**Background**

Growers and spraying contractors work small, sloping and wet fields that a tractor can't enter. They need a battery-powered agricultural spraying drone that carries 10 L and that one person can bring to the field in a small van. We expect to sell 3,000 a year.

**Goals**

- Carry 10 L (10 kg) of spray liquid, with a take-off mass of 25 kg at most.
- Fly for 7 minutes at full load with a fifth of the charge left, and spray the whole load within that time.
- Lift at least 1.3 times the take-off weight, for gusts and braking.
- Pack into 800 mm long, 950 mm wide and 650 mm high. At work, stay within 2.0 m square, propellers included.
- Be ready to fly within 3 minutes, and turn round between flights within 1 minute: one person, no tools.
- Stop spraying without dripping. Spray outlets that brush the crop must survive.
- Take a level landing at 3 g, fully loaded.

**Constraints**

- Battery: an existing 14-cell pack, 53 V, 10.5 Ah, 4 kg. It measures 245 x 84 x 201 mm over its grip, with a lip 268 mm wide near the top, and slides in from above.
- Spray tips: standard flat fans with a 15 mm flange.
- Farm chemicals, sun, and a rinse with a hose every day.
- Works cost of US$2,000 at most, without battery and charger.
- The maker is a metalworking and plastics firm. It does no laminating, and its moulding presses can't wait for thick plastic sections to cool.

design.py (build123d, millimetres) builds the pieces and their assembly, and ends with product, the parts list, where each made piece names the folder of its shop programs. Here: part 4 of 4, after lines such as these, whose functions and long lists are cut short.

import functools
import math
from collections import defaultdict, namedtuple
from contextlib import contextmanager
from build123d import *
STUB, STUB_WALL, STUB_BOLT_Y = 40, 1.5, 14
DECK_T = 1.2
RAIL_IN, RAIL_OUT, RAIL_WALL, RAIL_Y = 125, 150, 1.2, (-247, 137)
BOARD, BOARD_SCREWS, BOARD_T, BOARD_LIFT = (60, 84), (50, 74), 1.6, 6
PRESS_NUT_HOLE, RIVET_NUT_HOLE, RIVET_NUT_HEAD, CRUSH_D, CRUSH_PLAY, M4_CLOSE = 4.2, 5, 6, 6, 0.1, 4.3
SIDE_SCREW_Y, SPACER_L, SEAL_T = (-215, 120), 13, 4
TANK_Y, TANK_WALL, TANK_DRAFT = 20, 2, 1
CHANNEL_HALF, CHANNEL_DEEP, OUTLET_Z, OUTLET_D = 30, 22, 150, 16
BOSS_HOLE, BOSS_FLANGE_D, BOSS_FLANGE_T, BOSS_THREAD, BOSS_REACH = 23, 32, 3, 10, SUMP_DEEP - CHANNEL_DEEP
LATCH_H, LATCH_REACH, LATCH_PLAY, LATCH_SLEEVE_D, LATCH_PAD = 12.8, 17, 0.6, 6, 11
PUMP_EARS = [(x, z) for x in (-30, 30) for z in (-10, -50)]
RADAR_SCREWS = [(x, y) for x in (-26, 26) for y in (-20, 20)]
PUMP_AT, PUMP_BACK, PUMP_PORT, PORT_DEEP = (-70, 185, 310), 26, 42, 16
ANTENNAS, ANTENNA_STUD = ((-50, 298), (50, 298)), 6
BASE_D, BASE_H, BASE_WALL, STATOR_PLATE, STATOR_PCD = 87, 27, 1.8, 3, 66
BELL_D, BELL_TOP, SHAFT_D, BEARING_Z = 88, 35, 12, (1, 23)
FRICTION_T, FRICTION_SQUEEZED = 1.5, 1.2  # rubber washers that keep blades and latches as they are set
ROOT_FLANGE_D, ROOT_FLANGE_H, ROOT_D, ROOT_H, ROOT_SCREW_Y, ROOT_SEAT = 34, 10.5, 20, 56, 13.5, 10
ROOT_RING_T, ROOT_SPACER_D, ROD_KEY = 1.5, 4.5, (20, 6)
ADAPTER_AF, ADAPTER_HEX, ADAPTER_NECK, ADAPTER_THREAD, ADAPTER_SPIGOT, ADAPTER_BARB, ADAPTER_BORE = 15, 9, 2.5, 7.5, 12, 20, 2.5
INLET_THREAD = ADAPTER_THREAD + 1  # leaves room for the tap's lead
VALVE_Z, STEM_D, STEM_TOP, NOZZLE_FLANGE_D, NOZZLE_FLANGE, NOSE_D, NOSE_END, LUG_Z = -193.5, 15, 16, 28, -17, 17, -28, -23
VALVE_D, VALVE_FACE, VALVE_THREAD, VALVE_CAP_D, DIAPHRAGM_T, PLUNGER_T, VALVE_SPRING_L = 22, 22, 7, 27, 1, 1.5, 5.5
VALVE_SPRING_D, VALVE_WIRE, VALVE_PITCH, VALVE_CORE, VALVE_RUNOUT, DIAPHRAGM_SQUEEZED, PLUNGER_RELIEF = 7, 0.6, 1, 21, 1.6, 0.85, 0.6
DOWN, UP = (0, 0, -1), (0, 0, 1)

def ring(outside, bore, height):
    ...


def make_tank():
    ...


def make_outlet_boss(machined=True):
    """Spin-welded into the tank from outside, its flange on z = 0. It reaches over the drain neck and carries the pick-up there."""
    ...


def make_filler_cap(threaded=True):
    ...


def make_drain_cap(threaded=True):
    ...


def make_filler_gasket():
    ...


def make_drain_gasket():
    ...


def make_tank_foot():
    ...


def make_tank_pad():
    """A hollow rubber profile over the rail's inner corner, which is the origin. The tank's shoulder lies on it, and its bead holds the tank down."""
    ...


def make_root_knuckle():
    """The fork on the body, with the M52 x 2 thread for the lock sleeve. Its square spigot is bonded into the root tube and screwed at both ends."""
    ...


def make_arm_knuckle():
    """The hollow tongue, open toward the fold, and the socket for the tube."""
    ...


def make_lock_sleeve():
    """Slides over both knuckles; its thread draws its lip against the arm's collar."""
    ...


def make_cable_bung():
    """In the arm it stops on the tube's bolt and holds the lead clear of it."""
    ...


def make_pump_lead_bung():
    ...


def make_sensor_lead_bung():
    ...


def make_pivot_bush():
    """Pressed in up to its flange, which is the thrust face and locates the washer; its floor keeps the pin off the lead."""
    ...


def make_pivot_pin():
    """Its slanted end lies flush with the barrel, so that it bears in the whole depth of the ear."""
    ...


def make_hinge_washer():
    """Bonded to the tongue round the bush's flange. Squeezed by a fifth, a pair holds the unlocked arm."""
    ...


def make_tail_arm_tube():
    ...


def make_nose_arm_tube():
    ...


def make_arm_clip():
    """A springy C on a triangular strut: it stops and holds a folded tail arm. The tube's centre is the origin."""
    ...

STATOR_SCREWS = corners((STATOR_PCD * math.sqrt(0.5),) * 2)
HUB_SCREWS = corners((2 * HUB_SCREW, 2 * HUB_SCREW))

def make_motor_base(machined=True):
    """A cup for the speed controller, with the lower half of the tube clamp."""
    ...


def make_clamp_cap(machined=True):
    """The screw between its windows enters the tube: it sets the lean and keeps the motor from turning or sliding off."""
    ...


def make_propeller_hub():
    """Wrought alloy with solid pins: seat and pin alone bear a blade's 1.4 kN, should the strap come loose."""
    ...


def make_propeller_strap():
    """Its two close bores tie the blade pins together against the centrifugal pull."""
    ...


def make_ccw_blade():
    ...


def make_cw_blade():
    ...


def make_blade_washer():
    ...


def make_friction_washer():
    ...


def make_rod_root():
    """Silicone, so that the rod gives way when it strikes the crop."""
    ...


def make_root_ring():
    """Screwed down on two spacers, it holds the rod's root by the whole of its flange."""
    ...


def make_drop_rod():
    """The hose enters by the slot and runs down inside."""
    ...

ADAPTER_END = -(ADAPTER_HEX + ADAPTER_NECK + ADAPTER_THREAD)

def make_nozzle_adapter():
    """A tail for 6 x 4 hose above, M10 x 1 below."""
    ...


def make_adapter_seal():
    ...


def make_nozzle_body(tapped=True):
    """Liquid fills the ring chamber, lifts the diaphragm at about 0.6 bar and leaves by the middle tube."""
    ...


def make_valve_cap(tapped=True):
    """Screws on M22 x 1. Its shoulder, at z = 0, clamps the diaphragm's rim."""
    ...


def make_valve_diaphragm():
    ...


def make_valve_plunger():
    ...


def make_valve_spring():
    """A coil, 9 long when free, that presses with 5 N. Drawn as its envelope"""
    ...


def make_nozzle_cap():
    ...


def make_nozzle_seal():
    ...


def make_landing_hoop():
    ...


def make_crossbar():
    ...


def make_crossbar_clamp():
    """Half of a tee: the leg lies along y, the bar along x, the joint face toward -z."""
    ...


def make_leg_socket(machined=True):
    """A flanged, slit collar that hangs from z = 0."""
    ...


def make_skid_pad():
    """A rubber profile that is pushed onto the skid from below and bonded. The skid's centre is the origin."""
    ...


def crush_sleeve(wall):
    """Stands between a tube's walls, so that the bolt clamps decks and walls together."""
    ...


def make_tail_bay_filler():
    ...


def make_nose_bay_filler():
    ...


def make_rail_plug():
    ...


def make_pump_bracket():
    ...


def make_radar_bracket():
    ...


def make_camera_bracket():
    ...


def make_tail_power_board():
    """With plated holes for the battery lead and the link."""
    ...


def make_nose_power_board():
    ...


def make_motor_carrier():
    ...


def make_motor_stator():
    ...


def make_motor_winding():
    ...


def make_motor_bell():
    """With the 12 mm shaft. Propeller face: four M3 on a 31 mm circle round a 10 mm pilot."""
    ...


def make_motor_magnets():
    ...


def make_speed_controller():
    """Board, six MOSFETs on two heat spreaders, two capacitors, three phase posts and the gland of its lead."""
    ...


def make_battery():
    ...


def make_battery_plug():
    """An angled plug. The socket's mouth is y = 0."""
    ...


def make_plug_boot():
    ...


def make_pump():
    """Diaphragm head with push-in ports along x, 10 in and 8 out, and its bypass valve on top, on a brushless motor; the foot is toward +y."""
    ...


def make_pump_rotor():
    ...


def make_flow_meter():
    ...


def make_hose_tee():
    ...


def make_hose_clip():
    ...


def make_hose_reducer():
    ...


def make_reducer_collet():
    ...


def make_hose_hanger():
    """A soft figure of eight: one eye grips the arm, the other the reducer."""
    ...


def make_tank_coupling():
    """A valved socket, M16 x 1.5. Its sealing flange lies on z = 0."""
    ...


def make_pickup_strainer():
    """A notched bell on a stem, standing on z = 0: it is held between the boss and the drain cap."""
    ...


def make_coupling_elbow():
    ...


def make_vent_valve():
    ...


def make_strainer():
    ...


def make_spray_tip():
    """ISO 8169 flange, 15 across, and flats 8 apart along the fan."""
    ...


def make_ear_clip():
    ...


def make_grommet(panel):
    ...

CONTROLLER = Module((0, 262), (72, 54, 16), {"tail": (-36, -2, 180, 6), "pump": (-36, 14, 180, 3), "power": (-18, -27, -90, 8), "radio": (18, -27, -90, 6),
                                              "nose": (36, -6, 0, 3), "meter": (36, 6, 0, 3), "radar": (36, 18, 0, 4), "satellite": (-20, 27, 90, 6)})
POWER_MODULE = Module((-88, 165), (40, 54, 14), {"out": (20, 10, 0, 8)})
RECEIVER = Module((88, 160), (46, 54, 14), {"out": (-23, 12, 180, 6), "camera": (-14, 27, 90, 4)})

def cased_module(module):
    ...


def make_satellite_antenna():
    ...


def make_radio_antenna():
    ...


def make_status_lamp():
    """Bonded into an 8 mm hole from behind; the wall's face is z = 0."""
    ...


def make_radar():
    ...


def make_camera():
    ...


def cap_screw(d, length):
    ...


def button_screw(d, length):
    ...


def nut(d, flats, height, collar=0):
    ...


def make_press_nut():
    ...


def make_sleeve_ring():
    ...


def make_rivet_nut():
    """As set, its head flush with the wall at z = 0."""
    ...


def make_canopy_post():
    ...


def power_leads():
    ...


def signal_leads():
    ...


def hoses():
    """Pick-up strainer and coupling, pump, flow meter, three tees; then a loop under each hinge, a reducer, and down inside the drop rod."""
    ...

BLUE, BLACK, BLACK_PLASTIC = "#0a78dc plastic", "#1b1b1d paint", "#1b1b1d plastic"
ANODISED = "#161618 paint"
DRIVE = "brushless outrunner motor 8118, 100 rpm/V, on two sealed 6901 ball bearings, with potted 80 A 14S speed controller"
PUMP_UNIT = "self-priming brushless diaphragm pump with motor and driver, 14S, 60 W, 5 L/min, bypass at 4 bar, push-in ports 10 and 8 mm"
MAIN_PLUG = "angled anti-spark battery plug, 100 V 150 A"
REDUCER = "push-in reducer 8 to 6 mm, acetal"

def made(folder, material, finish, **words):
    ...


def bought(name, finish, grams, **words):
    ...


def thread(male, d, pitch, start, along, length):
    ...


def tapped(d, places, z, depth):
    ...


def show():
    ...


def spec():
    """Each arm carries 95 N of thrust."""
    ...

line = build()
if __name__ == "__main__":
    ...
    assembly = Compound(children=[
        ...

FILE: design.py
        *line.copies("Tail bay filler", make_tail_bay_filler()),  # Tail bay filler
        *line.copies("Nose bay filler", make_nose_bay_filler()),  # Nose bay filler
        *line.copies("Rail plug", make_rail_plug()),  # Rail plug
        *line.copies("Pump lead bung", make_pump_lead_bung()),  # Pump lead bung
        *line.copies("Sensor lead bung", make_sensor_lead_bung()),  # Sensor lead bung
        *line.copies("Tail power board", make_tail_power_board()),  # Tail power board
        *line.copies("Nose power board", make_nose_power_board()),  # Nose power board
        *line.copies("Pump bracket", make_pump_bracket()),  # Pump bracket
        *line.copies("Radar bracket", make_radar_bracket()),  # Radar bracket
        *line.copies("Camera bracket", make_camera_bracket()),  # Camera bracket
        *line.copies("Root knuckle", make_root_knuckle()),  # Root knuckle
        *line.copies("Arm knuckle", make_arm_knuckle()),  # Arm knuckle
        *line.copies("Pivot bush", make_pivot_bush()),  # Pivot bush
        *line.copies("Pivot pin", make_pivot_pin()),  # Pivot pin
        *line.copies("Hinge washer", make_hinge_washer()),  # Hinge washer
        *line.copies("Lock sleeve", make_lock_sleeve()),  # Lock sleeve
        *line.copies("Cable bung", make_cable_bung()),  # Cable bung
        *line.copies("Tail arm tube", make_tail_arm_tube()),  # Tail arm tube
        *line.copies("Nose arm tube", make_nose_arm_tube()),  # Nose arm tube
        *line.copies("Arm clip", make_arm_clip()),  # Arm clip
        *line.copies("Motor base", make_motor_base()),  # Motor base
        *line.copies("Clamp cap", make_clamp_cap()),  # Clamp cap
        *line.copies("Propeller hub", make_propeller_hub()),  # Propeller hub
        *line.copies("Propeller strap", make_propeller_strap()),  # Propeller strap
        *line.copies("CCW blade", make_ccw_blade()),  # CCW blade
        *line.copies("CW blade", make_cw_blade()),  # CW blade
        *line.copies("Blade washer", make_blade_washer()),  # Blade washer
        *line.copies("Friction washer", make_friction_washer()),  # Friction washer
        *line.copies("Rod root", make_rod_root()),  # Rod root
        *line.copies("Root ring", make_root_ring()),  # Root ring
        *line.copies("Drop rod", make_drop_rod()),  # Drop rod
        *line.copies("Hose hanger", make_hose_hanger()),  # Hose hanger
        *line.copies("Nozzle adapter", make_nozzle_adapter()),  # Nozzle adapter
        *line.copies("Nozzle body", make_nozzle_body()),  # Nozzle body
        *line.copies("Valve cap", make_valve_cap()),  # Valve cap
        *line.copies("Valve diaphragm", make_valve_diaphragm()),  # Valve diaphragm
        *line.copies("Valve plunger", make_valve_plunger()),  # Valve plunger
        *line.copies("Valve spring", make_valve_spring()),  # Valve spring
        *line.copies("Nozzle cap", make_nozzle_cap()),  # Nozzle cap
        *line.copies("Nozzle seal", make_nozzle_seal()),  # Nozzle seal
        *line.copies("Adapter seal", make_adapter_seal()),  # Adapter seal
        *line.copies("Tank", make_tank()),  # Tank
        *line.copies("Filler cap", make_filler_cap()),  # Filler cap
        *line.copies("Drain cap", make_drain_cap()),  # Drain cap
        *line.copies("Filler gasket", make_filler_gasket()),  # Filler gasket
        *line.copies("Drain gasket", make_drain_gasket()),  # Drain gasket
        *line.copies("Tank foot", make_tank_foot()),  # Tank foot
        *line.copies("Outlet boss", make_outlet_boss()),  # Outlet boss
        *line.copies("Tank pad", make_tank_pad()),  # Tank pad
        *line.copies("Landing hoop", make_landing_hoop()),  # Landing hoop
        *line.copies("Leg socket", make_leg_socket()),  # Leg socket
        *line.copies("Skid pad", make_skid_pad()),  # Skid pad
        *line.copies("Crossbar", make_crossbar()),  # Crossbar
        *line.copies("Crossbar clamp", make_crossbar_clamp()),  # Crossbar clamp
        *line.copies("Motor carrier", make_motor_carrier()),  # Motor carrier
        *line.copies("Motor stator", make_motor_stator()),  # Motor stator
        *line.copies("Motor winding", make_motor_winding()),  # Motor winding
        *line.copies("Motor bell", make_motor_bell()),  # Motor bell
        *line.copies("Motor magnets", make_motor_magnets()),  # Motor magnets
        *line.copies("Speed controller", make_speed_controller()),  # Speed controller
        *line.copies("Bearing outer ring", ring(24, 16, 6)),  # Bearing outer ring
        *line.copies("Bearing inner ring", ring(15.8, SHAFT_D, 6)),  # Bearing inner ring
        *line.copies("Battery", make_battery()),  # Battery
        *line.copies("Battery plug", make_battery_plug()),  # Battery plug
        *line.copies("Plug boot", make_plug_boot()),  # Plug boot
        *line.copies("Pump", make_pump()),  # Pump
        *line.copies("Pump rotor", make_pump_rotor()),  # Pump rotor
        *line.copies("Flow meter", make_flow_meter()),  # Flow meter
        *line.copies("Hose tee", make_hose_tee()),  # Hose tee
        *line.copies("Hose clip", make_hose_clip()),  # Hose clip
        *line.copies("Hose reducer", make_hose_reducer()),  # Hose reducer
        *line.copies("Reducer collet", make_reducer_collet()),  # Reducer collet
        *line.copies("Tank coupling", make_tank_coupling()),  # Tank coupling
        *line.copies("Pick-up strainer", make_pickup_strainer()),  # Pick-up strainer
        *line.copies("Coupling elbow", make_coupling_elbow()),  # Coupling elbow
        *line.copies("Vent valve", make_vent_valve()),  # Vent valve
        *line.copies("Strainer", make_strainer()),  # Strainer
        *line.copies("Spray tip", make_spray_tip()),  # Spray tip
        *line.copies("Ear clip", make_ear_clip()),  # Ear clip
        *line.copies("Flight controller", cased_module(CONTROLLER)),  # Flight controller
        *line.copies("Power module", cased_module(POWER_MODULE)),  # Power module
        *line.copies("Receiver", cased_module(RECEIVER)),  # Receiver
        *line.copies("Satellite antenna", make_satellite_antenna()),  # Satellite antenna
        *line.copies("Radio antenna", make_radio_antenna()),  # Radio antenna
        *line.copies("Status lamp", make_status_lamp()),  # Status lamp
        *line.copies("Radar", make_radar()),  # Radar
        *line.copies("Camera", make_camera()),  # Camera
        *line.copies("Deck grommet", make_grommet(DECK_T)),  # Deck grommet
        *line.copies("Rail grommet", make_grommet(RAIL_WALL)),  # Rail grommet
        *line.copies("Rivet nut", make_rivet_nut()),  # Rivet nut
        *line.copies("Crush sleeve", crush_sleeve(STUB_WALL)),  # Crush sleeve
        *line.copies("Rail sleeve", crush_sleeve(RAIL_WALL)),  # Rail sleeve
        *line.copies("Latch sleeve", ring(LATCH_SLEEVE_D, M4_CLOSE, LATCH_H + FRICTION_SQUEEZED)),  # Latch sleeve
        *line.copies("Root spacer", ring(ROOT_SPACER_D, 3.2, ROOT_SEAT)),  # Root spacer
        *line.copies("Sleeve ring", make_sleeve_ring()),  # Sleeve ring
        *line.copies("Board spacer", ring(7, 3.2, BOARD_LIFT)),  # Board spacer
        *line.copies("Canopy post", make_canopy_post()),  # Canopy post
        *line.copies("Cap screw M3x6", cap_screw(3, 6)),  # Cap screw M3x6
        *line.copies("Cap screw M3x8", cap_screw(3, 8)),  # Cap screw M3x8
        *line.copies("Cap screw M3x12", cap_screw(3, 12)),  # Cap screw M3x12
        *line.copies("Cap screw M3x14", cap_screw(3, 14)),  # Cap screw M3x14
        *line.copies("Cap screw M3x16", cap_screw(3, 16)),  # Cap screw M3x16
        *line.copies("Cap screw M3x18", cap_screw(3, 18)),  # Cap screw M3x18
        *line.copies("Cap screw M3x22", cap_screw(3, 22)),  # Cap screw M3x22
        *line.copies("Cap screw M4x8", cap_screw(4, 8)),  # Cap screw M4x8
        *line.copies("Cap screw M4x10", cap_screw(4, 10)),  # Cap screw M4x10
        *line.copies("Cap screw M4x12", cap_screw(4, 12)),  # Cap screw M4x12
        *line.copies("Cap screw M4x16", cap_screw(4, 16)),  # Cap screw M4x16
        *line.copies("Cap screw M4x50", cap_screw(4, 50)),  # Cap screw M4x50
        *line.copies("Cap screw M4x55", cap_screw(4, 55)),  # Cap screw M4x55
        *line.copies("Cap screw M4x65", cap_screw(4, 65)),  # Cap screw M4x65
        *line.copies("Button screw M3x6", button_screw(3, 6)),  # Button screw M3x6
        *line.copies("Button screw M3x8", button_screw(3, 8)),  # Button screw M3x8
        *line.copies("Button screw M4x8", button_screw(4, 8)),  # Button screw M4x8
        *line.copies("Button screw M4x45", button_screw(4, 45)),  # Button screw M4x45
        *line.copies("Locknut M3", nut(3, 5.5, 2.4, 1.6)),  # Locknut M3
        *line.copies("Locknut M4", nut(4, 7, 3.2, 1.8)),  # Locknut M4
        *line.copies("Thin nut M6", nut(ANTENNA_STUD, 10, 3)),  # Thin nut M6
        *line.copies("Wide washer M4", ring(15, M4_CLOSE, 1)),  # Wide washer M4
        *line.copies("Press nut M3", make_press_nut()),  # Press nut M3
    ])

    product = {
        "name": "Four-rotor 10 L spraying drone",
        "yearly": 3000,
        "pieces": {
            "Tail canopy": made("tail_canopy", "ASA", BLUE),
            "Nose canopy": made("nose_canopy", "ASA", BLUE),
            "Canopy seal": made("canopy_seal", "foam", "black foam"),
            "Damping pad": made("damping_pad", "foam", "black foam"),
            "Tail lower deck": made("tail_lower_deck", "aluminium 6061-T6", ANODISED),
            "Tail upper deck": made("tail_upper_deck", "aluminium 6061-T6", ANODISED),
            "Nose lower deck": made("nose_lower_deck", "aluminium 6061-T6", ANODISED),
            "Nose upper deck": made("nose_upper_deck", "aluminium 6061-T6", ANODISED),
            "Left rail": made("left_rail", "aluminium 6063-T6", ANODISED),
            "Right rail": made("right_rail", "aluminium 6063-T6", ANODISED),
            "End wall": made("end_wall", "aluminium 6063-T6", ANODISED),
            "Bulkhead": made("bulkhead", "aluminium 6063-T6", ANODISED),
            "Battery guide": made("battery_guide", "PA6-GF30", BLACK_PLASTIC),
            "Tail root tube": made("tail_root_tube", "aluminium 6061-T6", ANODISED),
            "Nose root tube": made("nose_root_tube", "aluminium 6061-T6", ANODISED),
            "Battery latch": made("battery_latch", "acetal (POM)", BLACK_PLASTIC),
            "Latch washer": made("latch_washer", "rubber EPDM", "black rubber"),
            "Board cover": made("board_cover", "ABS V0", BLACK_PLASTIC),
            "Cover gasket": made("cover_gasket", "foam", "black foam"),
            "Tail bay filler": made("tail_bay_filler", "foam", "black foam"),
            "Nose bay filler": made("nose_bay_filler", "foam", "black foam"),
            "Rail plug": made("rail_plug", "foam", "black foam"),
            "Pump lead bung": made("pump_lead_bung", "foam", "black foam"),
            "Sensor lead bung": made("sensor_lead_bung", "foam", "black foam"),
            "Tail power board": made("tail_power_board", "FR4", "green plastic"),
            "Nose power board": made("nose_power_board", "FR4", "green plastic"),
            "Pump bracket": made("pump_bracket", "aluminium 5052-H32", ANODISED),
            "Radar bracket": made("radar_bracket", "aluminium 5052-H32", ANODISED),
            "Camera bracket": made("camera_bracket", "aluminium 5052-H32", ANODISED),
            "Root knuckle": made("root_knuckle", "aluminium 6061-T6", ANODISED),
            "Arm knuckle": made("arm_knuckle", "aluminium 6061-T6", ANODISED),
            "Pivot bush": made("pivot_bush", "phosphor bronze", "bronze"),
            "Pivot pin": made("pivot_pin", "stainless steel 304", "stainless steel"),
            "Hinge washer": made("hinge_washer", "rubber EPDM", "black rubber"),
            "Lock sleeve": made("lock_sleeve", "aluminium 6061-T6", ANODISED),
            "Cable bung": made("cable_bung", "foam", "black foam"),
            "Tail arm tube": made("tail_arm_tube", "aluminium 6061-T6", ANODISED),
            "Nose arm tube": made("nose_arm_tube", "aluminium 6061-T6", ANODISED),
            "Arm clip": made("arm_clip", "PA6-GF30", BLACK_PLASTIC, flexible=True),
            "Motor base": made("motor_base", "aluminium A380", BLACK),
            "Clamp cap": made("clamp_cap", "aluminium A380", BLACK),
            "Propeller hub": made("propeller_hub", "aluminium 6061-T6", ANODISED),
            "Propeller strap": made("propeller_strap", "aluminium 6061-T6", ANODISED),
            "CCW blade": made("ccw_blade", "PA6-GF30", "#2c2d30 plastic"),
            "CW blade": made("cw_blade", "PA6-GF30", "#2c2d30 plastic"),
            "Blade washer": made("blade_washer", "PET", BLACK_PLASTIC),
            "Friction washer": made("friction_washer", "rubber EPDM", "black rubber"),
            "Rod root": made("rod_root", "silicone", "black rubber"),
            "Root ring": made("root_ring", "aluminium 5052-H32", ANODISED),
            "Drop rod": made("drop_rod", "PA6", BLACK_PLASTIC),
            "Hose hanger": made("hose_hanger", "rubber EPDM", "black rubber"),
            "Nozzle adapter": made("nozzle_adapter", "brass C360", "brass", threads=[thread(True, 10, 1, (0, 0, ADAPTER_END), UP, ADAPTER_THREAD)]),
            "Nozzle body": made("nozzle_body", "PP-GF30", BLACK_PLASTIC, threads=[thread(False, 10, 1, (0, 0, STEM_TOP), DOWN, INLET_THREAD),
                                                                                   thread(True, VALVE_D, VALVE_PITCH, (VALVE_FACE - 1.3, 0, 0), (-1, 0, 0), 3.7)]),
            "Valve cap": made("valve_cap", "PP-GF30", BLACK_PLASTIC, threads=[thread(False, VALVE_D, VALVE_PITCH, (0, 0, -VALVE_RUNOUT), DOWN, 6.4)]),
            "Valve diaphragm": made("valve_diaphragm", "rubber FKM", "black rubber"),
            "Valve plunger": made("valve_plunger", "acetal (POM)", "white plastic"),
            "Valve spring": made("valve_spring", "stainless steel 304", "stainless steel"),
            "Nozzle cap": made("nozzle_cap", "PA6", "#f2d018 plastic"),
            "Nozzle seal": made("nozzle_seal", "rubber EPDM", "black rubber"),
            "Adapter seal": made("adapter_seal", "rubber EPDM", "black rubber"),
            "Tank": made("tank", "HDPE", "#eeeef2 plastic"),
            "Filler cap": made("filler_cap", "HDPE", BLACK_PLASTIC),
            "Drain cap": made("drain_cap", "HDPE", BLACK_PLASTIC),
            "Filler gasket": made("filler_gasket", "rubber EPDM", "black rubber"),
            "Drain gasket": made("drain_gasket", "silicone", "white rubber"),
            "Tank foot": made("tank_foot", "HDPE", BLACK_PLASTIC),
            "Outlet boss": made("outlet_boss", "HDPE", "#eeeef2 plastic", threads=[thread(False, OUTLET_D, 1.5, (0, 0, BOSS_FLANGE_T), DOWN, BOSS_THREAD)]),
            "Tank pad": made("tank_pad", "rubber EPDM", "black rubber"),
            "Landing hoop": made("landing_hoop", "aluminium 6061-T6", ANODISED),
            "Leg socket": made("leg_socket", "aluminium A380", BLACK),
            "Skid pad": made("skid_pad", "rubber EPDM", "black rubber"),
            "Crossbar": made("crossbar", "aluminium 6061-T6", ANODISED),
            "Crossbar clamp": made("crossbar_clamp", "PA6-GF30", BLACK_PLASTIC),
            "Motor carrier": bought(DRIVE, BLACK, 55, threads=tapped(3, STATOR_SCREWS, -STATOR_PLATE, 6)),
            "Motor stator": bought(DRIVE, "steel", 180),
            "Motor winding": bought(DRIVE, "copper", 105),
            "Motor bell": bought(DRIVE, BLACK, 125, threads=tapped(3, HUB_SCREWS, BELL_TOP, -5)),
            "Motor magnets": bought(DRIVE, "nickel", 60),
            "Speed controller": bought(DRIVE, "green plastic", 55),
            "Bearing outer ring": bought(DRIVE, "steel", 7),
            "Bearing inner ring": bought(DRIVE, "steel", 4),
            "Battery": bought("smart lithium battery 14S 53 V 10.5 Ah, with protection board, thermistor, 150 A fuse and switch", "#a4a6ab plastic", 4000),
            "Battery plug": bought(MAIN_PLUG, "#e8961e plastic", 22),
            "Plug boot": bought(MAIN_PLUG, BLACK_PLASTIC, 6),
            "Pump": bought(PUMP_UNIT, BLACK_PLASTIC, 270, threads=[thread(False, 4, 0.7, (x, PUMP_BACK, z), (0, -1, 0), 5) for x, z in PUMP_EARS]),
            "Pump rotor": bought(PUMP_UNIT, "steel", 60),
            "Flow meter": bought("pulse flow meter 0.2 to 6 L/min, 5 V, 8 mm push-in ports", "white plastic", 30),
            "Hose tee": bought("push-in tee 8 mm, acetal, with mounting boss", BLACK_PLASTIC, 9),
            "Hose clip": bought("nylon stand-off clip for 8 mm hose", BLACK_PLASTIC, 1.5),
            "Hose reducer": bought(REDUCER, BLACK_PLASTIC, 4),
            "Reducer collet": bought(REDUCER, "#1f5fc8 plastic", 1),
            "Tank coupling": bought("valved quick-coupling socket, M16 x 1.5 stud with seal, PP", "white plastic", 9, threads=[thread(True, OUTLET_D, 1.5, (0, 0, 0), DOWN, 9)]),
            "Pick-up strainer": bought("suction strainer 30 mm, 100 mesh, on a 10 mm stem, PP", "white plastic", 3),
            "Coupling elbow": bought("quick-coupling elbow for 10 mm hose, PP", "white plastic", 6),
            "Vent valve": bought("snap-in duckbill vent valve for a 6 mm hole, opening inward", "black rubber", 1, material="rubber EPDM"),
            "Strainer": bought("filler strainer 83 mm, 50 mesh, PP", "white plastic", 10),
            "Spray tip": bought("flat fan spray tip 110-01, acetal", "#d8c030 plastic", 1),
            "Ear clip": bought("single-ear hose clip 15.7, stainless steel", "blackened steel", 2.5),
            "Flight controller": bought("agricultural flight controller 5 V, three inertial units, two barometers", "dark grey paint", 85),
            "Power module": bought("power module 18 to 65 V in, 5 V 3 A and 12 V 3 A out", BLACK, 40),
            "Receiver": bought("2.4 GHz control and video receiver 12 V 8 W", "grey paint", 35),
            "Satellite antenna": bought("GNSS antenna with compass, 5 V", BLACK_PLASTIC, 30),
            "Radio antenna": bought("2.4 GHz stick antenna with M6 stud and U.FL lead", BLACK_PLASTIC, 8, threads=[thread(True, ANTENNA_STUD, 1, (0, 0, 0), UP, 8)]),
            "Status lamp": bought("RGB status lamp 5 V for an 8 mm hole", "chrome", 4),
            "Radar": bought("24 GHz radar 12 V 2 W, CAN, IP67", BLACK_PLASTIC, 60, threads=tapped(3, RADAR_SCREWS, 0, 7.5)),
            "Camera": bought("pilot camera with two lamps, 12 V 4 W, IP67", BLACK_PLASTIC, 50, threads=tapped(3, [(-18, 0), (18, 0)], 0, 7.5)),
            "Deck grommet": bought("grommet 20 x 24 x 1.2", "black rubber", 1.5, material="rubber EPDM"),
            "Rail grommet": bought("grommet 20 x 24 x 1.2", "black rubber", 1.5, material="rubber EPDM"),
            "Rivet nut": bought("blind rivet nut M3, thin head, aluminium", "aluminium", 0.3, set=True, threads=tapped(3, [(0, 0)], -RAIL_WALL - 1, -4.3)),
            "Crush sleeve": bought("plain spacer 4.3 x 6 x 36.9, aluminium", "aluminium", 1.4),
            "Rail sleeve": bought("plain spacer 4.3 x 6 x 37.5, aluminium", "aluminium", 1.4),
            "Latch sleeve": bought("plain spacer 4.3 x 6 x 14, stainless steel", "stainless steel", 1.5),
            "Root spacer": bought("plain spacer 3.2 x 4.5 x 10, black aluminium", BLACK, 0.2),
            "Sleeve ring": {"bought": "ORING 43.5x1.5", "finish": "black rubber"},
            "Board spacer": bought("nylon spacer 3.2 x 7 x 6", "white plastic", 0.2, material="PA6"),
            "Canopy post": bought("hexagon spacer M3 x 13, male and female, aluminium", "aluminium", 1, threads=[thread(True, 3, 0.5, (0, 0, 0), DOWN, 6)] + tapped(3, [(0, 0)], SPACER_L, -7)),
            "Cap screw M3x6": {"bought": "ISO4762 M3x6", "finish": "stainless steel"},
            "Cap screw M3x8": {"bought": "ISO4762 M3x8", "finish": "stainless steel"},
            "Cap screw M3x12": {"bought": "ISO4762 M3x12", "finish": "stainless steel"},
            "Cap screw M3x14": {"bought": "ISO4762 M3x14", "finish": "stainless steel"},
            "Cap screw M3x16": {"bought": "ISO4762 M3x16", "finish": "stainless steel"},
            "Cap screw M3x18": {"bought": "ISO4762 M3x18", "finish": "stainless steel"},
            "Cap screw M3x22": {"bought": "ISO4762 M3x22", "finish": "stainless steel"},
            "Cap screw M4x8": {"bought": "ISO4762 M4x8", "finish": "stainless steel"},
            "Cap screw M4x10": {"bought": "ISO4762 M4x10", "finish": "stainless steel"},
            "Cap screw M4x12": {"bought": "ISO4762 M4x12", "finish": "stainless steel"},
            "Cap screw M4x16": {"bought": "ISO4762 M4x16", "finish": "stainless steel"},
            "Cap screw M4x50": {"bought": "ISO4762 M4x50", "finish": "stainless steel"},
            "Cap screw M4x55": {"bought": "ISO4762 M4x55", "finish": "stainless steel"},
            "Cap screw M4x65": {"bought": "ISO4762 M4x65", "finish": "stainless steel"},
            "Button screw M3x6": {"bought": "ISO7380 M3x6", "finish": "stainless steel"},
            "Button screw M3x8": {"bought": "ISO7380 M3x8", "finish": "stainless steel"},
            "Button screw M4x8": {"bought": "ISO7380 M4x8", "finish": "stainless steel"},
            "Button screw M4x45": {"bought": "ISO7380 M4x45", "finish": "stainless steel"},
            "Locknut M3": {"bought": "ISO10511 M3", "finish": "stainless steel"},
            "Locknut M4": {"bought": "ISO10511 M4", "finish": "stainless steel"},
            "Thin nut M6": {"bought": "ISO4035 M6", "finish": "stainless steel"},
            "Wide washer M4": bought("wide washer 4.3 x 15 x 1, stainless steel", "stainless steel", 1.3),
            "Press nut M3": {"bought": "CLINCH M3", "finish": "stainless steel"},
        },
        "bodies": line.bodies,
        "joins": line.joins,
        "joints": line.joints,
        "stops": line.stops,
        "drives": line.drives,
        "bends": [[f"Arm clip-{k}", f"Tail arm tube-{k}"] for k in (1, 2)] + [[f"Sleeve ring-{k}", f"Lock sleeve-{k}"] for k in (1, 2, 3, 4)]
        + [[f"Tank pad-{k}", "Tank-1"] for k in (1, 2)],
        "tools": [{"on": "Tank-1", "at": [0, TANK_Y, 310], "payload_kg": 10}],
        "carries": [{"on": ["Tank-1"], "newtons": 100}],
        "balances": True,
        "harnesses": power_leads() + signal_leads() + hoses(),
        "order": line.order,
        "show": show(),
        "spec": spec(),
    }
